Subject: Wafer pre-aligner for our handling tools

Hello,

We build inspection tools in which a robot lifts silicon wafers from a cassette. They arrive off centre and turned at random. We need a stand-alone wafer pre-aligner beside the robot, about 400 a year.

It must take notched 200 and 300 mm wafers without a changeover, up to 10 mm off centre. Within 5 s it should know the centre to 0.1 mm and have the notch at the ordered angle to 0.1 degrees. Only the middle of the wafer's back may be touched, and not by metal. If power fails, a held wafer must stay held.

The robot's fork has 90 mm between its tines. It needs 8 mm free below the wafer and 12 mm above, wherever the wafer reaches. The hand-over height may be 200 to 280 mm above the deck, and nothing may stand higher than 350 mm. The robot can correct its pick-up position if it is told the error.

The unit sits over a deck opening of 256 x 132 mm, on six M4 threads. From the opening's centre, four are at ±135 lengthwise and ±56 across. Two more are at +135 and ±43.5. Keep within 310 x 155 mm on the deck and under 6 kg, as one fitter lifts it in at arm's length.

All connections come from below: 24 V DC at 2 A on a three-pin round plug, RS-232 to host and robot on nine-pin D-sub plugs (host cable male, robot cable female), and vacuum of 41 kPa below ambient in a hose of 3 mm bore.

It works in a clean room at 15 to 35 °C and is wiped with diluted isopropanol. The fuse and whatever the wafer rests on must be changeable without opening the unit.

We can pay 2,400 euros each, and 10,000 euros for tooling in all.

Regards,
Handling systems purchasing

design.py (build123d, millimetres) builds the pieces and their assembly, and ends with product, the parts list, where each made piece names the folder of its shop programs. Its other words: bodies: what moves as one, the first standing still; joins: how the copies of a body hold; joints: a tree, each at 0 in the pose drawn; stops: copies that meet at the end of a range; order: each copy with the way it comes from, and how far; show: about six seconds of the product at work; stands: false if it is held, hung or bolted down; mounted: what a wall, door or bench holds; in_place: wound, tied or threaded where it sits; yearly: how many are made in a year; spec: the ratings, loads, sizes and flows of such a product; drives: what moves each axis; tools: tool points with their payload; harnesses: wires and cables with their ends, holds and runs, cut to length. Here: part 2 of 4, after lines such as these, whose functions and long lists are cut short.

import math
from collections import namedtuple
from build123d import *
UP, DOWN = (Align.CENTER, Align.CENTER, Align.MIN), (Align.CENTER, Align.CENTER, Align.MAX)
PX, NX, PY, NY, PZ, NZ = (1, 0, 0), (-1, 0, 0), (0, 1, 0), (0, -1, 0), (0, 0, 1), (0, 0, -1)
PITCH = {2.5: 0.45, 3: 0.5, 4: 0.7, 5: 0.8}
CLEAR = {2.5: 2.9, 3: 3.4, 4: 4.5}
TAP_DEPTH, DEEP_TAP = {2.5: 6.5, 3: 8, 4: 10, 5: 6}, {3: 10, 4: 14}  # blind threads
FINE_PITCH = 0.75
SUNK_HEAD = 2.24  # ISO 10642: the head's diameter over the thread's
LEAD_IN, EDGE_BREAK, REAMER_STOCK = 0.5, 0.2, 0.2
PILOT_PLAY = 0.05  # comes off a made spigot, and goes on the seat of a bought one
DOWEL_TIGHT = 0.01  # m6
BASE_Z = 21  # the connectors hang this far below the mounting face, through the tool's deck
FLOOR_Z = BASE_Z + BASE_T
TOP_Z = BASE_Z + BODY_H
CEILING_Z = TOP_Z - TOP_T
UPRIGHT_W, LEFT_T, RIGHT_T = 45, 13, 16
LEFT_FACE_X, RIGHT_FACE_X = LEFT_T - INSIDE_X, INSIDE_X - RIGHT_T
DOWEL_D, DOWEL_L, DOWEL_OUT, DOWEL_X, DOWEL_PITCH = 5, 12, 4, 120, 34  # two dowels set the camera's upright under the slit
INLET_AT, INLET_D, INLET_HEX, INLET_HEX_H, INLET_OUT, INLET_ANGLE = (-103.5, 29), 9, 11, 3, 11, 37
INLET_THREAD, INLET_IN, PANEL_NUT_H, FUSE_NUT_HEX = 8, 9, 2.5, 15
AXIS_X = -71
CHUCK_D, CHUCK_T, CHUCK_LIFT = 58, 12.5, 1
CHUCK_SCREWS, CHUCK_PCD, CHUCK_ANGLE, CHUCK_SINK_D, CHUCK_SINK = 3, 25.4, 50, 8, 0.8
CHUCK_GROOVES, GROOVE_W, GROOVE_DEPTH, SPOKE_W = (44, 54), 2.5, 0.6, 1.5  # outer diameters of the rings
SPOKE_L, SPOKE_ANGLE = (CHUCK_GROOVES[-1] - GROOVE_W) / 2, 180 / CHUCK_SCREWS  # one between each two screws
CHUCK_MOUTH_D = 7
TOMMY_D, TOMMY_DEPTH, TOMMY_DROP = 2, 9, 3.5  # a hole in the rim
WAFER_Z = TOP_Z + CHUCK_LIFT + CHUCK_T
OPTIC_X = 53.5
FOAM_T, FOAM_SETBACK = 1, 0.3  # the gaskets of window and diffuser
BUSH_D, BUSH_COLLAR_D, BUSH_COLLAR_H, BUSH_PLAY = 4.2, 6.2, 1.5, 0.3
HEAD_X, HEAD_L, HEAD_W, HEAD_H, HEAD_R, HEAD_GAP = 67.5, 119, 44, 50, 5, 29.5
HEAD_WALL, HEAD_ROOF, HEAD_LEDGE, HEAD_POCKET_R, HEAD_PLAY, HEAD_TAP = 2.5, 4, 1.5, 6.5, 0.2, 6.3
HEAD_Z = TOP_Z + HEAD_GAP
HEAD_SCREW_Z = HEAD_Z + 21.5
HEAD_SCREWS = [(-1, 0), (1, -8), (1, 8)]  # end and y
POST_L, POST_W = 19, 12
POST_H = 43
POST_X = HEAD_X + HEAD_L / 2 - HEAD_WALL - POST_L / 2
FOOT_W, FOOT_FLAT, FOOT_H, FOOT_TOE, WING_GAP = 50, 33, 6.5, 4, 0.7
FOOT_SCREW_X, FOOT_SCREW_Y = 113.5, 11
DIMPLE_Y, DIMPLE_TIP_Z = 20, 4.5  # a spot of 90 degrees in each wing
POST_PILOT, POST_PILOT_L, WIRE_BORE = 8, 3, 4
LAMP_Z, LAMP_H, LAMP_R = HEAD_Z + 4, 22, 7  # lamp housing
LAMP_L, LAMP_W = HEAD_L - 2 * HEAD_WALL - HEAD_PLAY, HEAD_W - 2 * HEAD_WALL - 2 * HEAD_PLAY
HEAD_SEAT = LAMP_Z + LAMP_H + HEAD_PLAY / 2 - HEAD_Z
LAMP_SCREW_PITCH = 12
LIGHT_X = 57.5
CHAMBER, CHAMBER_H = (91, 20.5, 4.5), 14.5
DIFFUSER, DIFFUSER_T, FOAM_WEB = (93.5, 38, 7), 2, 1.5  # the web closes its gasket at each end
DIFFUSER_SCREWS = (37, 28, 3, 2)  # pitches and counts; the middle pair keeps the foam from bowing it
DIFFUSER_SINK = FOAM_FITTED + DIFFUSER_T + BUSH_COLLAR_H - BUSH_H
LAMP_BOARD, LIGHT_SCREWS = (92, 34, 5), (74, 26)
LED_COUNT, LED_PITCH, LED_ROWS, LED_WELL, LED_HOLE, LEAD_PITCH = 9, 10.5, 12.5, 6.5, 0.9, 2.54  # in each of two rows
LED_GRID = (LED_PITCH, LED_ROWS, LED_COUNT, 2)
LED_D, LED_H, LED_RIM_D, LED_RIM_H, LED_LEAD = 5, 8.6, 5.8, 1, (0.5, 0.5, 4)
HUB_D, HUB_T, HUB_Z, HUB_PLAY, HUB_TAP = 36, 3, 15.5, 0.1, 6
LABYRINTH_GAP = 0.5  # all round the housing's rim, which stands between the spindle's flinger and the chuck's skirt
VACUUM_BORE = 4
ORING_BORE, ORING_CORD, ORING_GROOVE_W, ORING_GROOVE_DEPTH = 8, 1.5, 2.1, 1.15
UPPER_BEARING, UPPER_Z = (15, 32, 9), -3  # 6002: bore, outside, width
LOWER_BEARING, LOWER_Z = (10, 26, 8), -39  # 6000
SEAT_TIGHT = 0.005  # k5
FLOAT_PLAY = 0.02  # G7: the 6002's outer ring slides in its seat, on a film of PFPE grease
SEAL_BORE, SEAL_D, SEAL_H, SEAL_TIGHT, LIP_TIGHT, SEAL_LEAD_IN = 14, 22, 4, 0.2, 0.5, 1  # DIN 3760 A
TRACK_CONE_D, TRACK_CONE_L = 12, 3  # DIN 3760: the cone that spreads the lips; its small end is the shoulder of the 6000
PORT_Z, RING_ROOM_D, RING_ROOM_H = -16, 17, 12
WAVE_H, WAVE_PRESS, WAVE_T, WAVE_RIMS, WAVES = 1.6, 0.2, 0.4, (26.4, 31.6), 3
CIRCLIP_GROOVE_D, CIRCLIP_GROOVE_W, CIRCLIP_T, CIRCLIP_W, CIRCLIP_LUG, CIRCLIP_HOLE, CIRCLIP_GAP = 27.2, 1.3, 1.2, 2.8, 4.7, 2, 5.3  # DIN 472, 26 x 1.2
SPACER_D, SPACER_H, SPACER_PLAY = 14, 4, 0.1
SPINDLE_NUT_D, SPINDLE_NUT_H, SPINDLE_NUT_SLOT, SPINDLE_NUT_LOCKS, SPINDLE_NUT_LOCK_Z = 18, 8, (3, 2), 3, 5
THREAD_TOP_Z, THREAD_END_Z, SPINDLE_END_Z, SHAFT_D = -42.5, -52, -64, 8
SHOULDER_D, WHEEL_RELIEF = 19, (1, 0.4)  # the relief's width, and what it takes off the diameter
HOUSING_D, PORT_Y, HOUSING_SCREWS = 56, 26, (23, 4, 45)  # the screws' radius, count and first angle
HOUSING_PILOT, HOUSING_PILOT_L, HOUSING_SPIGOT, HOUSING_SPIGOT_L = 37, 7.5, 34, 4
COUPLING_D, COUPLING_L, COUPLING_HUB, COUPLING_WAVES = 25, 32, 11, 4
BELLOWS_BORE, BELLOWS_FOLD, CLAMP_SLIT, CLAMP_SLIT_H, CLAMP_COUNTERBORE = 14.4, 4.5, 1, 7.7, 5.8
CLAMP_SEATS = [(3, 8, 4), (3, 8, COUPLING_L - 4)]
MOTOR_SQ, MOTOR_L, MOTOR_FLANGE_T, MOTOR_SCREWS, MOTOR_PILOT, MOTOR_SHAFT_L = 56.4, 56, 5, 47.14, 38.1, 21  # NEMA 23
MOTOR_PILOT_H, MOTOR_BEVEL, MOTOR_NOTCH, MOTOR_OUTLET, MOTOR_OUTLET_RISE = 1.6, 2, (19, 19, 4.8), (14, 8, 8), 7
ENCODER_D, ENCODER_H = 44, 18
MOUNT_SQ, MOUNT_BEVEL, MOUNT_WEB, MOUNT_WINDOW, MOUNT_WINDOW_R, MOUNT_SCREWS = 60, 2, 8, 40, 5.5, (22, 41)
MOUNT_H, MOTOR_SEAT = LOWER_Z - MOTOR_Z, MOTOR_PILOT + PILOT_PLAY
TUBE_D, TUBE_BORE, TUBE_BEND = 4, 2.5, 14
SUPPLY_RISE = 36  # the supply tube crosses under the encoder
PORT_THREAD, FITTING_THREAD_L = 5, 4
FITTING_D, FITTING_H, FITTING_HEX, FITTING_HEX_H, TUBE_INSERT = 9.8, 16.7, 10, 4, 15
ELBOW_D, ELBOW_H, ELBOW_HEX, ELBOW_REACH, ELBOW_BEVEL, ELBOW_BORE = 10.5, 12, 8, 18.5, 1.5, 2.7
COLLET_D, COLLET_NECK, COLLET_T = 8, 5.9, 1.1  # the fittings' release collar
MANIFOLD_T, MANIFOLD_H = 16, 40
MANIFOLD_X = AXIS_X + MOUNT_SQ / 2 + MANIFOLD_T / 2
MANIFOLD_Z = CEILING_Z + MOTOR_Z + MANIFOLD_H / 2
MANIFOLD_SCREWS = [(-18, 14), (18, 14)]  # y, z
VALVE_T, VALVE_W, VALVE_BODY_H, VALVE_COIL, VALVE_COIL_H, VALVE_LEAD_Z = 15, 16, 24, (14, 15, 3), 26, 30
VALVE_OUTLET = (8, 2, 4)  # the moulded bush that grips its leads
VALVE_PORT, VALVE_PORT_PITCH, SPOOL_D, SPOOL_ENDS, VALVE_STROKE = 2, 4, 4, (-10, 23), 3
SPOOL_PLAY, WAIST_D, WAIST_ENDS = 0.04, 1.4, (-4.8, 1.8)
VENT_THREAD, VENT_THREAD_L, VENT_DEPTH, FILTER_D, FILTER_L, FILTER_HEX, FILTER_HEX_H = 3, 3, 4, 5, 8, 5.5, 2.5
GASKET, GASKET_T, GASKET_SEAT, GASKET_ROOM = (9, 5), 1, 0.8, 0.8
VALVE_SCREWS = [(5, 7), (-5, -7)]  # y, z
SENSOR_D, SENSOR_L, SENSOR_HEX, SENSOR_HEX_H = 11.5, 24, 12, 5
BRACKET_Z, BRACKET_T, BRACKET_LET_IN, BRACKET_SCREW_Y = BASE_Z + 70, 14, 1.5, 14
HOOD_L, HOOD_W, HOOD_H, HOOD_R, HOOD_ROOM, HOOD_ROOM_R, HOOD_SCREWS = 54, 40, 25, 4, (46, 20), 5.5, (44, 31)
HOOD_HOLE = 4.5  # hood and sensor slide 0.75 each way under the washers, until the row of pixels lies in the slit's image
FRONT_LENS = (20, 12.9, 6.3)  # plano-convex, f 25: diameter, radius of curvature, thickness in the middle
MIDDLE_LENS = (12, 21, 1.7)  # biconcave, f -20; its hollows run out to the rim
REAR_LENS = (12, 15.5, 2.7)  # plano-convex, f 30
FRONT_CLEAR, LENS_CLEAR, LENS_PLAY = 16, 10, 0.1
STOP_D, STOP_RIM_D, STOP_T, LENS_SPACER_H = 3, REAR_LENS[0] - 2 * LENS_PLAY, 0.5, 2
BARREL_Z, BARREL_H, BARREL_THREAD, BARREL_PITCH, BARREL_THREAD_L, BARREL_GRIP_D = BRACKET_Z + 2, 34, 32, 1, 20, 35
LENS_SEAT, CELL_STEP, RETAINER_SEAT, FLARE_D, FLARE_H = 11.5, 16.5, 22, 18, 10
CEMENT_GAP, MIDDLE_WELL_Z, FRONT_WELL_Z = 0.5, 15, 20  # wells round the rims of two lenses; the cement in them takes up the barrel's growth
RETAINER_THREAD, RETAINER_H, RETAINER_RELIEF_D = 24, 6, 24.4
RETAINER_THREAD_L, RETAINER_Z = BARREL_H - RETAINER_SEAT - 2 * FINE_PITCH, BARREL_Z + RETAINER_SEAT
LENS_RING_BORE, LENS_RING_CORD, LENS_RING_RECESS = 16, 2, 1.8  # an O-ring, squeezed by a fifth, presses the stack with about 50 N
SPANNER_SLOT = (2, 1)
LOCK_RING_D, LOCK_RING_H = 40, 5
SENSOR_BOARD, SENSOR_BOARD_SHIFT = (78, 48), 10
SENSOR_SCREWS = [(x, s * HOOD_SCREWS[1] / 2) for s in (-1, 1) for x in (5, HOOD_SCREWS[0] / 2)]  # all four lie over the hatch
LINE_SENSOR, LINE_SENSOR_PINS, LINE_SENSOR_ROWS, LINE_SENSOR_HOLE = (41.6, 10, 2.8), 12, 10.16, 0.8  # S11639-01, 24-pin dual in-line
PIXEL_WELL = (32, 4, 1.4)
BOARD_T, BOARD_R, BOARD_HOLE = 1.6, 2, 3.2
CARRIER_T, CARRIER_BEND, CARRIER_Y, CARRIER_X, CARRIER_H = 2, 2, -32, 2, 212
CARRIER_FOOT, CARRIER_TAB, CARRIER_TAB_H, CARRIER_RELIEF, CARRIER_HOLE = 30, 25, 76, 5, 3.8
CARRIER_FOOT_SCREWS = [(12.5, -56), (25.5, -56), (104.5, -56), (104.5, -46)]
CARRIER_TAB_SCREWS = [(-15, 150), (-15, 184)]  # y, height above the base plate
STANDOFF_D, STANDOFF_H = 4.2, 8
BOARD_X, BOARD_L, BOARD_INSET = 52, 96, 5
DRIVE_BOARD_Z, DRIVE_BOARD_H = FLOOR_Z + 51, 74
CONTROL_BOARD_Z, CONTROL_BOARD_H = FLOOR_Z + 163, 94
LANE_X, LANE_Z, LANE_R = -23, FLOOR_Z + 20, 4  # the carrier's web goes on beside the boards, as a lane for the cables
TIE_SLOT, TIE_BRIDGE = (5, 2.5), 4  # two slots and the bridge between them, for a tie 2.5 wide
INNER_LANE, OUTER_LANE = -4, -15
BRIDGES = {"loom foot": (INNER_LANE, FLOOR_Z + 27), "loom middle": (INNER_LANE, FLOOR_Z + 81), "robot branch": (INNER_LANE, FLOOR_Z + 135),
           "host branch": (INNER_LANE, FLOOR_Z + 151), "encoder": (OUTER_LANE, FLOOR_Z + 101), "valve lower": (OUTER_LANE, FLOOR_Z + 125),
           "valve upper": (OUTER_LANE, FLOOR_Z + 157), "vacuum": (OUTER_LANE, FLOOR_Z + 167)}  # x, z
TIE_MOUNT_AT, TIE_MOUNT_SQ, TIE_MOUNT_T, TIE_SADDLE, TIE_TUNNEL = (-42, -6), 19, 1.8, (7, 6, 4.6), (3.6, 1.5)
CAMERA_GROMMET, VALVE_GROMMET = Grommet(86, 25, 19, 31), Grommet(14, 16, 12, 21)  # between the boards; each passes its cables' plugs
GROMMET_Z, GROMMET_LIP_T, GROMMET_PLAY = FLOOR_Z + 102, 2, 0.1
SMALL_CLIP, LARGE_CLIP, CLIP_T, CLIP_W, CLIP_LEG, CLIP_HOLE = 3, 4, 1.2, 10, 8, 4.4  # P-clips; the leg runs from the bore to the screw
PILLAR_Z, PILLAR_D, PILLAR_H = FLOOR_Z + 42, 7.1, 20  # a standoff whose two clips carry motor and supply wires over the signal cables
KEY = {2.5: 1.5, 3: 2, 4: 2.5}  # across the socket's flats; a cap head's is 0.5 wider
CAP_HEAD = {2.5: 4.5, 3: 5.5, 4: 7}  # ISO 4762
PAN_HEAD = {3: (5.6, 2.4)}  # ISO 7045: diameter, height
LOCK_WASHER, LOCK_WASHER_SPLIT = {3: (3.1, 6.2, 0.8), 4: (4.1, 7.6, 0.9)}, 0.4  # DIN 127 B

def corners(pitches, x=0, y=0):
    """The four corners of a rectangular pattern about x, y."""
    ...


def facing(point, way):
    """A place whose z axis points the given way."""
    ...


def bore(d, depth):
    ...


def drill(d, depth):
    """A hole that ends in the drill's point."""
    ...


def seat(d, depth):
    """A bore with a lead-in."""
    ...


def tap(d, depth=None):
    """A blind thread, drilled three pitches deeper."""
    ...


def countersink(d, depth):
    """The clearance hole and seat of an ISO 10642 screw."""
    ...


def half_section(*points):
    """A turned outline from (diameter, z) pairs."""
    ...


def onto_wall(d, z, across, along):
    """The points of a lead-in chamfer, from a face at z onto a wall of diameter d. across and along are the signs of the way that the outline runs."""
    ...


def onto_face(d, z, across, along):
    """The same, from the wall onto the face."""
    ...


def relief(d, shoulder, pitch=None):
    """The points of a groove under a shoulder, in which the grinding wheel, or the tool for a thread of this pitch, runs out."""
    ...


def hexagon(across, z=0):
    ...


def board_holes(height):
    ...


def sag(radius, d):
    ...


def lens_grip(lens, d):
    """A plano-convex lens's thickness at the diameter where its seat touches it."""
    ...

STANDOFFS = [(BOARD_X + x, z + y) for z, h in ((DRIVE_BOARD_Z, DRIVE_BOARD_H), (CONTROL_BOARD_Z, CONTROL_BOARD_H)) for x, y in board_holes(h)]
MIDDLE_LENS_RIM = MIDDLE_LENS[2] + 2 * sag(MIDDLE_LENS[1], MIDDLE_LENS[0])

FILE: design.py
# ---------------------------------------------------------------- spindle and drive
def make_chuck():
    """The wafer lies on z = 0."""
    recess_z = CEILING_Z + HUB_Z - WAFER_Z
    with BuildPart() as chuck:
        revolve(half_section((VACUUM_BORE, (VACUUM_BORE - CHUCK_MOUTH_D) / 2), (CHUCK_MOUTH_D, 0), *onto_wall(CHUCK_D, 0, 1, -1),
                             *onto_face(CHUCK_D, -CHUCK_T, -1, -1), *onto_wall(HUB_D, -CHUCK_T, -1, 1), (HUB_D, recess_z), (VACUUM_BORE, recess_z)), Axis.Z)
        with BuildSketch():  # two rings and three spokes spread the vacuum
            for d in reversed(CHUCK_GROOVES):
                Circle(d / 2)
                Circle(d / 2 - GROOVE_W, mode=Mode.SUBTRACT)
            with PolarLocations(SPOKE_L / 2, CHUCK_SCREWS, SPOKE_ANGLE):
                SlotCenterToCenter(SPOKE_L, SPOKE_W)
        extrude(amount=-GROOVE_DEPTH, mode=Mode.SUBTRACT)
        with PolarLocations(CHUCK_PCD / 2, CHUCK_SCREWS):
            bore(CHUCK_SINK_D, CHUCK_SINK)
            with Locations((0, 0, -CHUCK_SINK)):
                countersink(3, CHUCK_T)
        with Locations(facing((0, -CHUCK_D / 2, -TOMMY_DROP), NY)):
            drill(TOMMY_D, TOMMY_DEPTH)
    return chuck.part


def make_spindle():
    """The seal track is induction hardened to 50 HRC, then plunge ground."""
    upper, lower, thread, hub = UPPER_BEARING[0] + SEAT_TIGHT, LOWER_BEARING[0] + SEAT_TIGHT, LOWER_BEARING[0], HUB_D - HUB_PLAY
    upper_top, lower_top = UPPER_Z + UPPER_BEARING[2], LOWER_Z + LOWER_BEARING[2]
    lower_end, track_top = THREAD_TOP_Z + 2 * FINE_PITCH, UPPER_Z - SEAL_LEAD_IN
    flinger, flinger_z = UPPER_BEARING[1] - 2 * LABYRINTH_GAP, upper_top + LABYRINTH_GAP
    with BuildPart() as spindle:
        revolve(half_section((0, SPINDLE_END_Z), *onto_wall(SHAFT_D, SPINDLE_END_Z, 1, 1), (SHAFT_D, THREAD_END_Z),
                             *onto_wall(thread, THREAD_END_Z, 1, 1), *relief(thread, lower_end, FINE_PITCH),  # M10 x 0.75
                             (lower - LEAD_IN, lower_end), (lower, lower_end + LEAD_IN), *relief(lower, lower_top),  # seat of the 6000
                             (TRACK_CONE_D, lower_top), (SEAL_BORE, lower_top + TRACK_CONE_L), *relief(SEAL_BORE, track_top),  # seal track
                             *onto_wall(upper, track_top, 1, 1), *relief(upper, upper_top),  # seat of the 6002
                             (SHOULDER_D, upper_top), (SHOULDER_D, flinger_z),
                             *onto_wall(flinger, flinger_z, 1, 1), *onto_face(flinger, HUB_Z - HUB_T, 1, 1),  # the flinger covers the bearing
                             *onto_wall(hub, HUB_Z - HUB_T, 1, 1), *onto_face(hub, HUB_Z, -1, 1), (0, HUB_Z)), Axis.Z)
        with BuildSketch(Plane.XY.offset(HUB_Z)):  # vacuum draws the O-ring against the groove's inner wall
            Circle(ORING_BORE / 2 + ORING_GROOVE_W)
            Circle(ORING_BORE / 2, mode=Mode.SUBTRACT)
        extrude(amount=-ORING_GROOVE_DEPTH, mode=Mode.SUBTRACT)
        with Locations((0, 0, HUB_Z)):
            bore(VACUUM_BORE, HUB_Z - PORT_Z + TUBE_BORE)
            with PolarLocations(CHUCK_PCD / 2, CHUCK_SCREWS):
                tap(3, HUB_TAP)
        with Locations(*[facing((0, s * SEAL_BORE / 2, PORT_Z), (0, s, 0)) for s in (-1, 1)]):
            seat(TUBE_BORE, SEAL_BORE / 2)  # countersunk: the upper seal's lip slides over it as the spindle goes in
    return spindle.part


def make_spindle_housing():
    """The lower bearing locates the spindle, between a shoulder and a circlip. The upper one floats on the wave washer."""
    pilot, spigot, upper, lower = HOUSING_PILOT - PILOT_PLAY, HOUSING_SPIGOT - PILOT_PLAY, UPPER_BEARING[1] + FLOAT_PLAY, LOWER_BEARING[1]
    rim, top, end = HUB_D - 2 * LABYRINTH_GAP, HUB_Z - HUB_T - LABYRINTH_GAP, LOWER_Z - HOUSING_SPIGOT_L
    groove_z, shoulder_z, spring_z = LOWER_Z - CIRCLIP_GROOVE_W, LOWER_Z + LOWER_BEARING[2], UPPER_Z - WAVE_H
    room_top, room_floor = PORT_Z + RING_ROOM_H / 2, PORT_Z - RING_ROOM_H / 2
    with BuildPart() as housing:
        revolve(half_section(*onto_face(upper, top, 1, 1), *onto_wall(rim, top, 1, -1), (rim, HOUSING_PILOT_L),
                             *onto_wall(pilot, HOUSING_PILOT_L, 1, -1), (pilot, 0),
                             *onto_wall(HOUSING_D, 0, 1, -1), *onto_face(HOUSING_D, LOWER_Z, -1, -1), (spigot, LOWER_Z), *onto_face(spigot, end, -1, -1),
                             *onto_wall(lower, end, -1, 1), (lower, groove_z), (CIRCLIP_GROOVE_D, groove_z), (CIRCLIP_GROOVE_D, LOWER_Z),
                             (lower, LOWER_Z), (lower, shoulder_z),  # seat of the 6000, JS7
                             (SEAL_D + SEAL_LEAD_IN, shoulder_z), (SEAL_D, shoulder_z + SEAL_LEAD_IN), (SEAL_D, room_floor),
                             (RING_ROOM_D, room_floor), (RING_ROOM_D, room_top),  # ring chamber between the seals
                             (SEAL_D, room_top), (SEAL_D, spring_z - SEAL_LEAD_IN), (SEAL_D + SEAL_LEAD_IN, spring_z),
                             (upper, spring_z)), Axis.Z)  # seat of the 6002 and its wave washer, G7
        with Locations((0, PORT_Y, 0)):  # the port's sealing flat
            Box(HOUSING_D, HOUSING_D, -LOWER_Z, align=(Align.CENTER, Align.MIN, Align.MAX), mode=Mode.SUBTRACT)
        with Locations(facing((0, PORT_Y, PORT_Z), PY)):
            tap(PORT_THREAD)
            bore(TUBE_BORE, PORT_Y)
        with PolarLocations(*HOUSING_SCREWS):
            tap(3, DEEP_TAP[3])
        with Locations(*[facing((x, y, LOWER_Z), NZ) for x, y in corners(MOUNT_SCREWS)]):
            tap(4)
    return housing.part


def make_bearing_spacer():
    with BuildPart() as spacer:
        add(make_ring(LOWER_BEARING[0] + SPACER_PLAY, SPACER_D, SPACER_H))
        chamfer(spacer.edges().filter_by(GeomType.CIRCLE), EDGE_BREAK)
    return spacer.part


def make_spindle_nut():
    """Its ground face is z = 0. Three M4 screws lock it by brass pads on the thread; they are drawn as one with it"""
    wide, deep = SPINDLE_NUT_SLOT
    with BuildPart() as nut:
        Cylinder(SPINDLE_NUT_D / 2, SPINDLE_NUT_H, align=UP)
        chamfer(nut.edges().group_by(Axis.Z)[0], (SPINDLE_NUT_D - SPACER_D) / 2 - EDGE_BREAK)
        Hole(LOWER_BEARING[0] / 2)
        with PolarLocations(SPINDLE_NUT_D / 2, SPINDLE_NUT_LOCKS, 180 / SPINDLE_NUT_LOCKS):
            Box(2 * deep, wide, SPINDLE_NUT_H, align=UP, mode=Mode.SUBTRACT)
        with PolarLocations(SPINDLE_NUT_D / 2, SPINDLE_NUT_LOCKS), Locations(facing((0, 0, SPINDLE_NUT_LOCK_Z), PX)):
            bore(4, LEAD_IN)
            bore(2, deep)
    return nut.part


def make_motor_mount():
    """The motor's face is z = 0."""
    with BuildPart() as mount:
        Box(MOUNT_SQ, MOUNT_SQ, MOUNT_H, align=UP)
        chamfer(mount.edges().filter_by(Axis.Z), MOUNT_BEVEL)
        with BuildSketch(Plane.XZ):  # the window to the coupling's clamp screws
            with Locations((0, MOUNT_H / 2)):
                RectangleRounded(MOUNT_WINDOW, MOUNT_H - 2 * MOUNT_WEB, MOUNT_WINDOW_R)
        extrude(amount=MOUNT_SQ, both=True, mode=Mode.SUBTRACT)
        with Locations((0, 0, MOUNT_H)):
            seat(HOUSING_SPIGOT, MOUNT_H / 2)
            with Locations(*corners(MOUNT_SCREWS)):
                bore(CLEAR[4], MOUNT_H)  # the lower web's holes pass the key
        with Locations(facing((0, 0, 0), NZ)):
            seat(MOTOR_SEAT, MOUNT_H / 2)
            with GridLocations(MOTOR_SCREWS, MOTOR_SCREWS, 2, 2):
                tap(4)
        with Locations(*[facing((MOUNT_SQ / 2, y, MANIFOLD_H / 2 + z), PX) for y, z in MANIFOLD_SCREWS]):
            bore(3, MOUNT_SQ / 4)  # M3
    return mount.part


def make_bearing_ring(bearing, inner):
    """The balls go with the outer ring, as one bead that runs in the inner ring's race"""
    d, outside, width = bearing
    split_d, ball = d + 0.32 * (outside - d), 0.29 * (outside - d)
    with BuildPart() as ring:
        add(make_ring(d, split_d, width) if inner else make_ring(split_d + 0.1, outside, width))
        chamfer(ring.edges().filter_by(GeomType.CIRCLE).group_by(SortBy.RADIUS)[0 if inner else -1], 0.3)
        with Locations((0, 0, width / 2)):
            Torus((d + outside) / 4, ball / 2 + 0.02 * inner, mode=Mode.SUBTRACT if inner else Mode.ADD)
        if not inner:
            with Locations((0, 0, width), facing((0, 0, 0), NZ)):
                bore(outside - 0.32 * (outside - d), 0.3)  # its seals lie below the faces
    return ring.part


def make_rotary_seal():
    """The open side is up. The lip, greased with PFPE, is drawn free: the shaft spreads it."""
    with BuildPart() as seal:
        revolve(half_section((SEAL_BORE + 0.6, 0), (SEAL_D + SEAL_TIGHT, 0), (SEAL_D + SEAL_TIGHT, SEAL_H), (SEAL_D - 1.6, SEAL_H),
                             (SEAL_D - 1.6, 1.4), (SEAL_BORE + 2, 1.4), (SEAL_BORE + 1.8, SEAL_H - 0.3), (SEAL_BORE + 0.6, SEAL_H - 0.3),
                             (SEAL_BORE - LIP_TIGHT, SEAL_H - 1), (SEAL_BORE + 0.6, 1.4)), Axis.Z)
    return seal.part


def make_wave_washer():
    """3 high when free. It preloads both bearings; its crests are drawn a little into the housing's shoulder"""
    wave, turns = (WAVE_H + WAVE_PRESS - WAVE_T) / 2, [math.radians(angle) for angle in range(0, 360, 10)]
    rims = [Edge.make_spline([(d / 2 * math.cos(a), d / 2 * math.sin(a), wave + wave * math.cos(WAVES * a)) for a in turns], periodic=True) for d in WAVE_RIMS]
    with BuildPart() as washer:
        extrude(Face.make_surface_from_curves(*rims), amount=WAVE_T, dir=PZ)
    return washer.part


def make_circlip():
    """As fitted: it presses on its groove's floor."""
    outer = CIRCLIP_GROOVE_D / 2
    reach, across = outer - CIRCLIP_LUG + CIRCLIP_HOLE, CIRCLIP_GAP / 2 + CIRCLIP_HOLE
    turn = math.asin(across / reach)
    with BuildPart() as circlip:
        with BuildSketch() as flat:
            Circle(outer + CIRCLIP_W)
            with Locations((0, -0.2 * CIRCLIP_W)):  # it thins toward its lugs
                Circle(outer - 0.8 * CIRCLIP_W, mode=Mode.SUBTRACT)
            with Locations(Rot(0, 0, math.degrees(turn))), Locations((-CIRCLIP_GAP / 4, -outer)):
                Rectangle(2 * CIRCLIP_HOLE + CIRCLIP_GAP / 2, 2 * CIRCLIP_LUG)
            mirror(about=Plane.YZ)
            Circle(outer, mode=Mode.INTERSECT)
            Rectangle(CIRCLIP_GAP, 2 * outer, align=(Align.CENTER, Align.MAX), mode=Mode.SUBTRACT)
            fillet(flat.vertices(), 0.2 * CIRCLIP_W)
            with Locations((0, -reach * math.cos(turn))), GridLocations(2 * across, 0, 2, 1):  # for the pliers
                Circle(CIRCLIP_HOLE / 2, mode=Mode.SUBTRACT)
        extrude(amount=CIRCLIP_T)
    return circlip.part


def make_coupling():
    wave = (COUPLING_L - 2 * COUPLING_HUB) / COUPLING_WAVES
    with BuildPart() as coupling:
        Cylinder(COUPLING_D / 2, COUPLING_L, align=UP)
        with BuildSketch(Plane.XZ):  # the valleys of the bellows
            with Locations(*[(COUPLING_D / 2, COUPLING_HUB + k * wave) for k in range(COUPLING_WAVES + 1)]):
                SlotOverall(2 * BELLOWS_FOLD, 0.45 * wave)
        revolve(axis=Axis.Z, mode=Mode.SUBTRACT)
        with Locations((0, 0, COUPLING_L / 2)):
            Cylinder(SHAFT_D / 2, COUPLING_L, mode=Mode.SUBTRACT)
            Cylinder(BELLOWS_BORE / 2, COUPLING_L - 2 * COUPLING_HUB + 1, mode=Mode.SUBTRACT)
        with Locations((0, 0, 0), (0, 0, COUPLING_L - CLAMP_SLIT_H)):
            Box(CLAMP_SLIT, COUPLING_D / 2, CLAMP_SLIT_H, align=(Align.CENTER, Align.MIN, Align.MIN), mode=Mode.SUBTRACT)
        with Locations(*[facing(at, PX) for at in CLAMP_SEATS]):
            Cylinder(CLAMP_COUNTERBORE / 2, COUPLING_D, align=UP, mode=Mode.SUBTRACT)
            bore(CLEAR[3], CLAMP_SEATS[0][0])
            bore(3, COUPLING_D)  # M3
    return coupling.part


def make_motor_case():
    with BuildPart() as case:
        Box(MOTOR_SQ, MOTOR_SQ, MOTOR_L, align=DOWN)
        chamfer(case.edges().filter_by(Axis.Z), MOTOR_BEVEL)
        with BuildSketch(Plane.XY.offset(-MOTOR_FLANGE_T)):  # room for the screws
            with GridLocations(MOTOR_SQ, MOTOR_SQ, 2, 2):
                RectangleRounded(*MOTOR_NOTCH)
        extrude(amount=-MOTOR_L, mode=Mode.SUBTRACT)
        Cylinder(MOTOR_PILOT / 2, MOTOR_PILOT_H, align=UP)
        with Locations((0, 0, -MOTOR_L)):
            Cylinder(ENCODER_D / 2, ENCODER_H, align=DOWN)
        with Locations((0, -MOTOR_SQ / 2, MOTOR_OUTLET_RISE - MOTOR_L), (0, -ENCODER_D / 2, -MOTOR_L - ENCODER_H / 2)):
            Box(*MOTOR_OUTLET)
        with GridLocations(MOTOR_SCREWS, MOTOR_SCREWS, 2, 2):
            bore(5.1, MOTOR_FLANGE_T)
        with Locations((0, 0, 2)):
            bore(SHAFT_D + 0.1, MOTOR_L)
    return case.part


def make_motor_shaft():
    with BuildPart() as shaft:
        with Locations((0, 0, MOTOR_SHAFT_L)):
            Cylinder(SHAFT_D / 2, MOTOR_SHAFT_L + MOTOR_L - 3, align=DOWN)
        chamfer(shaft.edges().group_by(Axis.Z)[-1], LEAD_IN)
    return shaft.part

# ---------------------------------------------------------------- vacuum
def make_manifold():
    with BuildPart() as manifold:
        Box(MANIFOLD_T, 2 * PORT_Y, MANIFOLD_H)
        with Locations(facing((0, PORT_Y, 0), PY), facing((0, -PORT_Y, 0), NY)):  # chuck line and sensor
            tap(PORT_THREAD)
            drill(PORT_THREAD - PITCH[PORT_THREAD], PORT_Y - VALVE_W / 2)
            bore(TUBE_BORE, PORT_Y)
        with Locations(facing((0, 0, -MANIFOLD_H / 2), NZ)):  # supply
            tap(PORT_THREAD)
            drill(TUBE_BORE, MANIFOLD_H / 2 - VALVE_PORT_PITCH + VALVE_PORT / 2)
        with Locations(*[facing((MANIFOLD_T / 2, 0, z), PX) for z in (0, -VALVE_PORT_PITCH)]):
            bore(VALVE_PORT, MANIFOLD_T / 2)
        with Locations(*[facing((MANIFOLD_T / 2, y, z), PX) for y, z in VALVE_SCREWS]):
            tap(2.5)
        with Locations(*[facing((MANIFOLD_T / 2, y, z), PX) for y, z in MANIFOLD_SCREWS]):
            bore(CLEAR[3], MANIFOLD_T)
    return manifold.part


def make_valve_body():
    """Supply and chuck ports face -x, the vent +x, the leads -y."""
    with BuildPart() as valve:
        Box(VALVE_T, VALVE_W, VALVE_BODY_H)
        with BuildSketch(Plane.XY.offset(VALVE_BODY_H / 2)):
            RectangleRounded(*VALVE_COIL)
        extrude(amount=VALVE_COIL_H)
        with Locations((0, -(VALVE_COIL[1] + VALVE_OUTLET[1]) / 2, VALVE_LEAD_Z)):
            Box(*VALVE_OUTLET)
        with Locations((0, 0, SPOOL_ENDS[1] + VALVE_STROKE)):
            bore(SPOOL_D, SPOOL_ENDS[1] - SPOOL_ENDS[0] + VALVE_STROKE)
        with Locations(*[facing((s * VALVE_T / 2, 0, k * VALVE_PORT_PITCH), (s, 0, 0)) for s, k in ((-1, -1), (-1, 0), (1, 1))]):
            bore(VALVE_PORT, VALVE_T / 2)
        with Locations(facing((VALVE_T / 2, 0, VALVE_PORT_PITCH), PX)):
            bore(VENT_THREAD, VENT_DEPTH)  # M3, for the filter
        with Locations(*[facing((VALVE_T / 2, y, z), PX) for y, z in VALVE_SCREWS]):
            bore(CLEAR[2.5], VALVE_T)
        with BuildSketch(Plane((-VALVE_T / 2, 0, -VALVE_PORT_PITCH / 2), x_dir=PZ, z_dir=PX)):
            SlotOverall(*[side + GASKET_ROOM for side in GASKET])
        extrude(amount=GASKET_SEAT, mode=Mode.SUBTRACT)
    return valve.part


def make_valve_gasket():
    with BuildPart() as gasket:
        with BuildSketch():
            SlotOverall(*GASKET)
            with GridLocations(VALVE_PORT_PITCH, 0, 2, 1):
                Circle(VALVE_PORT / 2 + 0.1, mode=Mode.SUBTRACT)
        extrude(amount=GASKET_T)
    return gasket.part


def make_valve_spool():
    """At rest its waist joins the chuck to the vacuum, so a stop, a reset or a blown fuse leaves the wafer gripped. Lifted, it vents the chuck."""
    d, (foot, top), (low, high) = SPOOL_D - SPOOL_PLAY, SPOOL_ENDS, WAIST_ENDS
    with BuildPart() as spool:
        revolve(half_section((0, foot), (d, foot), (d, low), (WAIST_D, low), (WAIST_D, high), (d, high), (d, top), (0, top)), Axis.Z)
    return spool.part


def make_vent_filter():
    """A porous cap: the air that frees the wafer brings no dust from the drive to its back."""
    with BuildPart() as breather:
        extrude(hexagon(FILTER_HEX), amount=FILTER_HEX_H)
        Cylinder(FILTER_D / 2, FILTER_L, align=UP)
        fillet(breather.edges().group_by(Axis.Z)[-1], FILTER_D / 4)
        Cylinder(VENT_THREAD / 2, VENT_THREAD_L, align=DOWN)
        with Locations(facing((0, 0, -VENT_THREAD_L), NZ)):
            drill(VENT_THREAD / 2, FILTER_L)
    return breather.part


def make_vacuum_sensor():
    with BuildPart() as sensor:
        extrude(hexagon(SENSOR_HEX), amount=SENSOR_HEX_H)
        Cylinder(SENSOR_D / 2, SENSOR_L, align=UP)
        chamfer(sensor.edges().group_by(Axis.Z)[-1], 1)
        Cylinder(PORT_THREAD / 2, FITTING_THREAD_L, align=DOWN)
        bore(1.5, FITTING_THREAD_L)
    return sensor.part


def push_in_socket(long):
    """The body and release collar of a push-in fitting, below its mouth."""
    with Locations((0, 0, -2 * COLLET_T)):
        Cylinder(FITTING_D / 2, long - 2 * COLLET_T, align=DOWN)
    Cylinder(COLLET_NECK / 2, long, align=DOWN)
    Cylinder(COLLET_D / 2, COLLET_T, align=DOWN)
    bore(TUBE_D, TUBE_INSERT)
    bore(TUBE_BORE, long)


def make_straight_fitting():
    with BuildPart() as fitting:
        extrude(hexagon(FITTING_HEX), amount=FITTING_HEX_H)
        Cylinder(PORT_THREAD / 2, FITTING_THREAD_L, align=DOWN)
        bore(TUBE_BORE, FITTING_THREAD_L)
        with Locations((0, 0, FITTING_H)):
            push_in_socket(FITTING_H)
    return fitting.part


def make_elbow_fitting():
    """The tube goes in from +x."""
    with BuildPart() as elbow:
        extrude(hexagon(ELBOW_HEX), amount=FITTING_HEX_H)
        Cylinder(PORT_THREAD / 2, FITTING_THREAD_L, align=DOWN)
        with Locations((0, 0, FITTING_HEX_H)):
            Cylinder(ELBOW_D / 2, ELBOW_H + ELBOW_D / 2 - FITTING_HEX_H, align=UP)
        chamfer(elbow.edges().group_by(Axis.Z)[-1], ELBOW_BEVEL)
        with Locations(facing((ELBOW_REACH, 0, ELBOW_H), PX)):
            push_in_socket(ELBOW_REACH)
        with Locations(facing((0, 0, -FITTING_THREAD_L), NZ)):
            bore(ELBOW_BORE, FITTING_THREAD_L + ELBOW_H + ELBOW_BORE / 2)
    return elbow.part


def tube(*points):
    """A tube as it lies, from the origin through the given corners."""
    with BuildPart() as hose:
        with BuildLine() as path:
            FilletPolyline((0, 0, 0), *points, radius=TUBE_BEND)
        with BuildSketch(Plane(origin=(0, 0, 0), z_dir=points[0])):
            Circle(TUBE_D / 2)
            Circle(TUBE_BORE / 2, mode=Mode.SUBTRACT)
        sweep(path=path.line)
    return hose.part


SUPPLY_TUBE_AT = (*INLET_AT, BASE_Z + INLET_IN + FITTING_H - TUBE_INSERT)
CHUCK_TUBE_AT = (AXIS_X + ELBOW_REACH - TUBE_INSERT, PORT_Y + ELBOW_H, CEILING_Z + PORT_Z)


def make_supply_tube():
    x, y, z = Vector(MANIFOLD_X, 0, MANIFOLD_Z - MANIFOLD_H / 2 - FITTING_H + TUBE_INSERT) - SUPPLY_TUBE_AT
    return tube((0, 0, SUPPLY_RISE), (x, y, SUPPLY_RISE), (x, y, z))


def make_chuck_tube():
    x, _, z = Vector(MANIFOLD_X, 0, MANIFOLD_Z + ELBOW_REACH - TUBE_INSERT) - CHUCK_TUBE_AT
    return tube((x, 0, 0), (x, 0, z))


# ---------------------------------------------------------------- head
def make_head_post():
    """It stands on the middle of its foot; the wings are clear of the top plate."""
    half = [(FOOT_FLAT / 2, 0), (FOOT_FLAT / 2, WING_GAP), (FOOT_W / 2, WING_GAP), (FOOT_W / 2, FOOT_TOE), (FOOT_FLAT / 2, FOOT_H),
            (POST_W / 2, FOOT_H), (POST_W / 2, POST_H)]
    with BuildPart() as post:
        with BuildSketch(Plane.YZ):
            Polygon(*half, *[(-y, z) for y, z in reversed(half)], align=None)
        extrude(amount=POST_L / 2, both=True)
        Cylinder((POST_PILOT - PILOT_PLAY) / 2, POST_PILOT_L, align=DOWN)
        chamfer(post.edges().group_by(Axis.Z)[0], LEAD_IN)
        with Locations((FOOT_SCREW_X - POST_X, 0, FOOT_H)):
            with GridLocations(0, 2 * FOOT_SCREW_Y, 1, 2):
                bore(CLEAR[4], FOOT_H)
            with GridLocations(0, 2 * DIMPLE_Y, 1, 2):
                Cone(0, FOOT_H - DIMPLE_TIP_Z, FOOT_H - DIMPLE_TIP_Z, align=DOWN, mode=Mode.SUBTRACT)
        with Locations((0, 0, POST_H)):
            bore(WIRE_BORE, POST_H + POST_PILOT_L)
            with GridLocations(LAMP_SCREW_PITCH, 0, 2, 1):
                tap(3, DEEP_TAP[3])
    return post.part


def make_head_cover():
    with BuildPart() as cover:
        Box(HEAD_L, HEAD_W, HEAD_H, align=UP)
        fillet(cover.edges().filter_by(Axis.Z) + cover.edges().group_by(Axis.Z)[-1], HEAD_R)
        with BuildSketch():
            RectangleRounded(HEAD_L - 2 * HEAD_WALL, HEAD_W - 2 * HEAD_WALL, HEAD_POCKET_R)
        extrude(amount=HEAD_SEAT, mode=Mode.SUBTRACT)
        with BuildSketch():  # the room for board and plug leaves a ledge on each side, by which the cover rests on the lamp housing until it is screwed
            RectangleRounded(HEAD_L - 2 * HEAD_WALL, HEAD_W - 2 * (HEAD_WALL + HEAD_LEDGE), HEAD_POCKET_R)
        extrude(amount=HEAD_H - HEAD_ROOF, mode=Mode.SUBTRACT)
        with Locations(*[facing((s * HEAD_L / 2, y, HEAD_SCREW_Z - HEAD_Z), (s, 0, 0)) for s, y in HEAD_SCREWS]):
            countersink(3, HEAD_WALL)
    return cover.part


def make_lamp_housing():
    """The beam of the head. The LEDs look through its roof into the chamber in which their light mixes; the cover's screw lies between their rows."""
    with BuildPart() as housing:
        with BuildSketch():
            RectangleRounded(LAMP_L, LAMP_W, LAMP_R)
        extrude(amount=LAMP_H)
        with BuildSketch():
            with Locations((LIGHT_X - HEAD_X, 0)):
                RectangleRounded(*CHAMBER)
        extrude(amount=CHAMBER_H, mode=Mode.SUBTRACT)
        with Locations((LIGHT_X - HEAD_X, 0, LAMP_H)):
            with GridLocations(*LED_GRID):
                bore(LED_WELL, LAMP_H - CHAMBER_H)
            with Locations(*corners(LIGHT_SCREWS)):
                tap(3)
        with Locations((POST_X - POST_L / 2 - HEAD_X, 0)):  # the step that squares it on the post
            Box(POST_L, LAMP_W, TOP_Z + POST_H - LAMP_Z, align=(Align.MIN, Align.CENTER, Align.MIN), mode=Mode.SUBTRACT)
        with Locations((POST_X - HEAD_X, 0, LAMP_H)):
            bore(WIRE_BORE, LAMP_H)
            with GridLocations(LAMP_SCREW_PITCH, 0, 2, 1):
                bore(CLEAR[3], LAMP_H)
        with Locations((LIGHT_X - HEAD_X, 0)), GridLocations(*DIFFUSER_SCREWS), Locations(facing((0, 0, 0), NZ)):
            tap(2.5)
        with Locations(*[facing((s * LAMP_L / 2, y, HEAD_SCREW_Z - LAMP_Z), (s, 0, 0)) for s, y in HEAD_SCREWS]):
            tap(3, HEAD_TAP)
    return housing.part


def make_diffuser():
    """Faced to its thickness; the gasket lies on z = 0. The bushes' collars press it on the foam, and no screw's force goes through it."""
    with BuildPart() as diffuser:
        with BuildSketch():
            RectangleRounded(*DIFFUSER)
        extrude(amount=DIFFUSER_T)
        with Locations((0, 0, DIFFUSER_T)), GridLocations(*DIFFUSER_SCREWS):
            CounterBoreHole((BUSH_D + BUSH_PLAY) / 2, (BUSH_COLLAR_D + BUSH_PLAY) / 2, DIFFUSER_SINK)
    return diffuser.part


def make_diffuser_gasket():
    """Soft white closed-cell foam, drawn free. It shuts the LEDs' chamber off from the wafer, and keeps the diffuser still."""
    with BuildPart() as gasket:
        with BuildSketch():
            RectangleRounded(*DIFFUSER)
            RectangleRounded(DIFFUSER[0] - 2 * FOAM_WEB, *CHAMBER[1:], mode=Mode.SUBTRACT)
            with GridLocations(*DIFFUSER_SCREWS):
                Circle(BUSH_D / 2, mode=Mode.SUBTRACT)
        extrude(amount=FOAM_T)
    return gasket.part


def make_lamp_board():
    with BuildPart() as board:
        with BuildSketch():
            RectangleRounded(*LAMP_BOARD)
            with Locations(*corners(LIGHT_SCREWS)):
                Circle(BOARD_HOLE / 2, mode=Mode.SUBTRACT)
            with GridLocations(*LED_GRID), GridLocations(LEAD_PITCH, 0, 2, 1):
                Circle(LED_HOLE / 2, mode=Mode.SUBTRACT)
        extrude(amount=BOARD_T)
    return board.part


def make_led():
    """Red, diffused, with a beam of 60 degrees or more."""
    with BuildPart() as led:
        Cylinder(LED_D / 2, LED_H, align=UP)
        fillet(led.edges().group_by(Axis.Z)[-1], 0.48 * LED_D)
        Cylinder(LED_RIM_D / 2, LED_RIM_H, align=UP)
        with GridLocations(LEAD_PITCH, 0, 2, 1):
            Box(*LED_LEAD, align=DOWN)
    return led.part


# ---------------------------------------------------------------- camera
def make_camera_bracket():
    """The lens's axis is z."""
    reach = RIGHT_FACE_X + BRACKET_LET_IN - OPTIC_X
    with BuildPart() as bracket:
        with Locations((reach, 0)):
            Box(reach + HOOD_L / 2, UPRIGHT_W, BRACKET_T, align=(Align.MAX, Align.CENTER, Align.MIN))
        fillet(bracket.edges().filter_by(Axis.Z).group_by(Axis.X)[0], HOOD_R)
        with Locations((0, 0, BRACKET_T), facing((0, 0, 0), NZ)):
            seat(BARREL_THREAD, BRACKET_T)  # M32 x 1, for focus
        with Locations((0, 0, BRACKET_T)), Locations(*corners(HOOD_SCREWS)):
            bore(HOOD_HOLE, BRACKET_T)
        with Locations(*[facing((reach, s * BRACKET_SCREW_Y, BRACKET_T / 2), PX) for s in (-1, 1)]):
            tap(4, DEEP_TAP[4])
    return bracket.part


def make_sensor_hood():
    with BuildPart() as hood:
        with BuildSketch():
            RectangleRounded(HOOD_L, HOOD_W, HOOD_R)
            RectangleRounded(*HOOD_ROOM, HOOD_ROOM_R, mode=Mode.SUBTRACT)
        extrude(amount=HOOD_H)
        with Locations(*[(x, y, HOOD_H) for x, y in corners(HOOD_SCREWS)], *[facing((x, y, 0), NZ) for x, y in SENSOR_SCREWS]):
            tap(3)
    return hood.part


def make_lens_barrel():
    """Its grip is knurled. The rear lens centres itself on its curved face; each of the others has a land that centres it, under its cement well."""
    front_cell, rear_cell = FRONT_LENS[0] + LENS_PLAY, REAR_LENS[0] + LENS_PLAY
    front_well, middle_well = FRONT_LENS[0] + 2 * CEMENT_GAP, MIDDLE_LENS[0] + 2 * CEMENT_GAP
    grip_z, thread_end = BARREL_THREAD_L + 2 * BARREL_PITCH, BARREL_H - RETAINER_THREAD_L
    with BuildPart() as barrel:
        revolve(half_section((FLARE_D, 0), *onto_wall(BARREL_THREAD, 0, 1, 1), *relief(BARREL_THREAD, grip_z, BARREL_PITCH),  # M32 x 1
                             *onto_wall(BARREL_GRIP_D, grip_z, 1, 1), *onto_face(BARREL_GRIP_D, BARREL_H, -1, 1),
                             *onto_wall(RETAINER_THREAD, BARREL_H, -1, -1), (RETAINER_THREAD, thread_end),  # M24 x 0.75
                             (RETAINER_RELIEF_D, thread_end), (RETAINER_RELIEF_D, RETAINER_SEAT),
                             (front_well, RETAINER_SEAT), (front_well, FRONT_WELL_Z), (front_cell, FRONT_WELL_Z), (front_cell, CELL_STEP),
                             (middle_well, CELL_STEP), (middle_well, MIDDLE_WELL_Z), (rear_cell, MIDDLE_WELL_Z), (rear_cell, LENS_SEAT),
                             (LENS_CLEAR, LENS_SEAT), (LENS_CLEAR, FLARE_H)), Axis.Z)
    return barrel.part


def make_aperture_stop():
    """It also spaces the middle lens from the rear one."""
    with BuildPart() as stop:
        Cylinder(STOP_RIM_D / 2, STOP_T, align=UP)
        Hole(STOP_D / 2)
    return stop.part


def make_lens_spacer():
    """The front lens's flat side lies on it."""
    with BuildPart() as spacer:
        Cylinder(FRONT_LENS[0] / 2, LENS_SPACER_H, align=UP)
        Hole(LENS_CLEAR / 2)
        chamfer(spacer.edges().filter_by(GeomType.CIRCLE), EDGE_BREAK)
    return spacer.part


def make_lens_retainer():
    """It is screwed home on the barrel's shoulder; only the O-ring in its recess touches the glass."""
    with BuildPart() as retainer:
        add(make_ring(FRONT_CLEAR, RETAINER_THREAD, RETAINER_H))  # M24 x 0.75
        chamfer(retainer.edges().filter_by(GeomType.CIRCLE).group_by(SortBy.RADIUS)[-1], LEAD_IN)
        with Locations(facing((0, 0, 0), NZ)):
            bore(LENS_RING_BORE + 2 * LENS_RING_CORD, LENS_RING_RECESS)
        chamfer(retainer.edges().group_by(Axis.Z)[0].sort_by(SortBy.RADIUS)[0], EDGE_BREAK)
        with Locations((0, 0, RETAINER_H)):
            Box(RETAINER_THREAD + 1, *SPANNER_SLOT, align=DOWN, mode=Mode.SUBTRACT)
    return retainer.part


def make_focus_lock_ring():
    """Its rim is knurled."""
    with BuildPart() as ring:
        add(make_ring(BARREL_THREAD, LOCK_RING_D, LOCK_RING_H))  # M32 x 1
        chamfer(ring.edges().filter_by(GeomType.CIRCLE), LEAD_IN)
    return ring.part


def make_convex_lens(lens):
    """Its flat side is z = 0."""
    d, radius, thick = lens
    rim = (d / 2, lens_grip(lens, d))
    with BuildPart() as glass:
        with BuildSketch(Plane.XZ):
            with BuildLine():
                Polyline(rim, (d / 2, 0), (0, 0), (0, thick))
                TangentArc((0, thick), rim, tangent=(1, 0))
            make_face()
        revolve(axis=Axis.Z)
    return glass.part


def make_middle_lens():
    d, radius, thick = MIDDLE_LENS
    hollow = sag(radius, d)
    with BuildPart() as glass:
        with BuildSketch(Plane.XZ):
            with BuildLine():
                rim = Line((d / 2, 0), (d / 2, MIDDLE_LENS_RIM))
                middle = Line((0, hollow), (0, hollow + thick))
                for end in (0, 1):
                    TangentArc(middle @ end, rim @ end, tangent=(1, 0))
            make_face()
        revolve(axis=Axis.Z)
    return glass.part


def make_sensor_board():
    """The lens's axis is z."""
    with BuildPart() as board:
        with BuildSketch():
            with Locations((SENSOR_BOARD_SHIFT, 0)):
                RectangleRounded(*SENSOR_BOARD, BOARD_R)
            with Locations(*SENSOR_SCREWS):
                Circle(BOARD_HOLE / 2, mode=Mode.SUBTRACT)
            with GridLocations(LEAD_PITCH, LINE_SENSOR_ROWS, LINE_SENSOR_PINS, 2):
                Circle(LINE_SENSOR_HOLE / 2, mode=Mode.SUBTRACT)
        extrude(amount=BOARD_T)
    return board.part


def make_line_sensor():
    with BuildPart() as sensor:
        Box(*LINE_SENSOR, align=UP)
        with Locations((0, 0, LINE_SENSOR[2])):
            Box(*PIXEL_WELL, align=DOWN, mode=Mode.SUBTRACT)
        with Locations((0, 0, 2)), GridLocations(LEAD_PITCH, LINE_SENSOR_ROWS, LINE_SENSOR_PINS, 2):
            Box(1, 0.8, 1.5, align=DOWN)
            Box(0.5, 0.3, 5, align=DOWN)
    return sensor.part


# ---------------------------------------------------------------- electronics
def bent_angle(plane, first, second):
    """The section of a square bend in the carrier: its outer corner at the plane's origin, its legs along -x and +y."""
    with BuildSketch(plane) as section:
        Polygon((0, 0), (0, second), (-CARRIER_T, second), (-CARRIER_T, CARRIER_T), (-first, CARRIER_T), (-first, 0), align=None)
        fillet(section.vertices().sort_by_distance((-CARRIER_T, CARRIER_T, 0))[0], CARRIER_BEND)
        fillet(section.vertices().sort_by_distance((0, 0, 0))[0], CARRIER_BEND + CARRIER_T)
    return section.sketch


def make_board_carrier():
    """A web, its back at y = 0, with a foot on the base plate, a tab on the right upright and a lane for the cables. It also shades the light path."""
    long, tab_z = RIGHT_FACE_X - CARRIER_X, CARRIER_H - CARRIER_TAB_H
    with BuildPart() as carrier:
        extrude(bent_angle(Plane.YZ.offset(CARRIER_X), CARRIER_FOOT, CARRIER_H), amount=long, dir=PX)
        with Locations((RIGHT_FACE_X, 0, tab_z - CARRIER_T)):
            Box(2 * CARRIER_RELIEF, 4 * CARRIER_T, CARRIER_H, align=UP, mode=Mode.SUBTRACT)
        extrude(bent_angle(Plane(origin=(RIGHT_FACE_X, -CARRIER_T, tab_z)), 2 * CARRIER_RELIEF, CARRIER_TAB), amount=CARRIER_TAB_H, dir=PZ)
        with BuildSketch(Plane.XZ) as lane:
            with Locations((LANE_X, LANE_Z - FLOOR_Z)):
                Rectangle(CARRIER_X - LANE_X, FLOOR_Z + CARRIER_H - LANE_Z, align=Align.MIN)
            fillet(lane.vertices().group_by(Axis.X)[0], LANE_R)
            with Locations(*[(x, z - FLOOR_Z) for x, z in BRIDGES.values()]), GridLocations(TIE_BRIDGE + TIE_SLOT[1], 0, 2, 1):
                SlotOverall(*TIE_SLOT, rotation=90, mode=Mode.SUBTRACT)
        extrude(amount=CARRIER_T)
        with Locations(*[(x, y - CARRIER_Y, CARRIER_T) for x, y in CARRIER_FOOT_SCREWS],
                       *[facing((RIGHT_FACE_X, y - CARRIER_Y, z), PX) for y, z in CARRIER_TAB_SCREWS]):
            bore(CARRIER_HOLE, CARRIER_T)
        with Locations(*[facing((x, 0, z - FLOOR_Z), PY) for x, z in STANDOFFS]):
            bore(STANDOFF_D, CARRIER_T)
        with Locations(facing((OUTER_LANE, 0, PILLAR_Z - FLOOR_Z), PY)):
            bore(PILLAR_D, CARRIER_T)
        for grommet in (CAMERA_GROMMET, VALVE_GROMMET):
            with Locations(facing((grommet.x, 0, GROMMET_Z - FLOOR_Z), PY)):
                bore(grommet.hole + GROMMET_PLAY, CARRIER_T)
    return carrier.part


def main_board(height):
    with BuildPart() as board:
        with BuildSketch():
            RectangleRounded(BOARD_L, height, BOARD_R)
            with Locations(*board_holes(height)):
                Circle(BOARD_HOLE / 2, mode=Mode.SUBTRACT)
        extrude(amount=BOARD_T)
    return board.part


def make_drive_board():
    return main_board(DRIVE_BOARD_H)


def make_controller_board():
    return main_board(CONTROL_BOARD_H)


def make_grommet(size):
    """The sheet lies below z = 0."""
    with BuildPart() as grommet:
        with Locations((0, 0, 0), (0, 0, -CARRIER_T - GROMMET_LIP_T)):
            Cylinder(size.lip / 2, GROMMET_LIP_T, align=UP)
        fillet(grommet.edges(), 0.4 * GROMMET_LIP_T)
        Cylinder(size.hole / 2, CARRIER_T, align=DOWN)
        Hole(size.bore / 2)
        fillet(grommet.edges().filter_by(GeomType.CIRCLE).filter_by(lambda e: abs(e.radius - size.bore / 2) < 0.01), 0.2 * GROMMET_LIP_T)
    return grommet.part


def clip_eye(d):
    """The middle of a P-clip's bore, from its screw's hole."""
    return Vector(-CLIP_LEG - d / 2, 0, CLIP_T + d / 2)


def make_cable_clip(d, reach):
    """A closed P-clip: the cable runs along y, the screw is at +x."""
    loop = d / 2 + CLIP_T
    with BuildPart() as clip:
        with BuildSketch(Plane.XZ):
            Rectangle(reach + CLIP_W / 2, 2 * CLIP_T, align=Align.MIN)
            with Locations((0, loop)):
                Circle(loop)
                Circle(d / 2, mode=Mode.SUBTRACT)
        extrude(amount=CLIP_W / 2, both=True)
        with Locations((reach, 0, 2 * CLIP_T)):
            bore(CLIP_HOLE, 2 * CLIP_T)
    return clip.part


def make_tie_mount():
    """The bundle lies along x on its saddle, and the tie passes under it. It is stuck on, so no screw shows on the panel."""
    wide, high = TIE_TUNNEL
    with BuildPart() as mount:
        with BuildSketch():
            RectangleRounded(TIE_MOUNT_SQ, TIE_MOUNT_SQ, TIE_MOUNT_T)
        extrude(amount=TIE_MOUNT_T)
        Box(*TIE_SADDLE, align=UP)
        fillet(mount.edges().group_by(Axis.Z)[-1], LEAD_IN)
        with Locations((0, 0, TIE_MOUNT_T)):
            Box(wide, TIE_MOUNT_SQ, high, align=UP, mode=Mode.SUBTRACT)
    return mount.part


# ---------------------------------------------------------------- standard parts
def make_ring(inside, outside, high):
    with BuildPart() as ring:
        with BuildSketch():
            Circle(outside / 2)
            Circle(inside / 2, mode=Mode.SUBTRACT)
        extrude(amount=high)
    return ring.part


def make_screw(name):
    """A screw by its standard's name: ISO10642 countersunk, ISO7380 button, ISO4762 cap or ISO7045 cross-recessed pan head."""
    kind, size = name.split(" M")
    d, length = map(float, size.split("x"))
    with BuildPart() as screw:
        Cylinder(d / 2, length, align=DOWN)
        chamfer(screw.edges().group_by(Axis.Z)[0], 0.11 * d)
        if kind == "ISO10642":
            Cone(d / 2, SUNK_HEAD * d / 2, (SUNK_HEAD - 1) * d / 2, align=DOWN)
            extrude(hexagon(KEY[d]), amount=-0.44 * d, mode=Mode.SUBTRACT)
        elif kind == "ISO7380":
            top, rim = 0.55 * d, 0.95 * d
            with BuildSketch(Plane.XZ):
                with BuildLine():
                    Polyline((0.39 * d, top), (0, top), (0, 0), (rim, 0), (rim, 0.08 * d))
                    RadiusArc((0.39 * d, top), (rim, 0.08 * d), 1.05 * d)
                make_face()
            revolve(axis=Axis.Z)
            extrude(hexagon(KEY[d], top), amount=-0.33 * d, mode=Mode.SUBTRACT)
        elif kind == "ISO4762":
            Cylinder(CAP_HEAD[d] / 2, d, align=UP)
            chamfer(screw.edges().group_by(Axis.Z)[-1], 0.1 * d)
            extrude(hexagon(KEY[d] + 0.5, d), amount=-0.55 * d, mode=Mode.SUBTRACT)
        else:
            across, top = PAN_HEAD[d]
            Cylinder(across / 2, top, align=UP)
            fillet(screw.edges().group_by(Axis.Z)[-1], top / 2)
            with BuildSketch(Plane.XZ, Plane.YZ):
                Polygon((-0.5 * d, top), (-0.15 * d, 0.3 * top), (0.15 * d, 0.3 * top), (0.5 * d, top), align=None)
            extrude(amount=0.12 * d, both=True, mode=Mode.SUBTRACT)
    return screw.part


def make_dowel():
    """ISO 2338, m6."""
    with BuildPart() as dowel:
        Cylinder((DOWEL_D + DOWEL_TIGHT) / 2, DOWEL_L, align=UP)
        chamfer(dowel.edges().filter_by(GeomType.CIRCLE), LEAD_IN)
    return dowel.part


def make_lock_washer(d):
    """As pressed flat."""
    inside, outside, thick = LOCK_WASHER[d]
    with BuildPart() as washer:
        add(make_ring(inside, outside, thick))
        Box(outside, LOCK_WASHER_SPLIT, thick, align=(Align.MIN, Align.CENTER, Align.MIN), mode=Mode.SUBTRACT)
    return washer.part

def make_nut(d, across, high):
    with BuildPart() as nut:
        extrude(hexagon(across), amount=high)
        bevel = 0.065 * across
        revolve(half_section((d, 0), (0.98 * across, 0), (1.16 * across, bevel), (1.16 * across, high - bevel), (0.98 * across, high), (d, high)),
                Axis.Z, mode=Mode.INTERSECT)
    return nut.part


def make_o_ring(inside, cord):
    with BuildPart() as ring:
        Torus((inside + cord) / 2, cord / 2)
    return ring.part
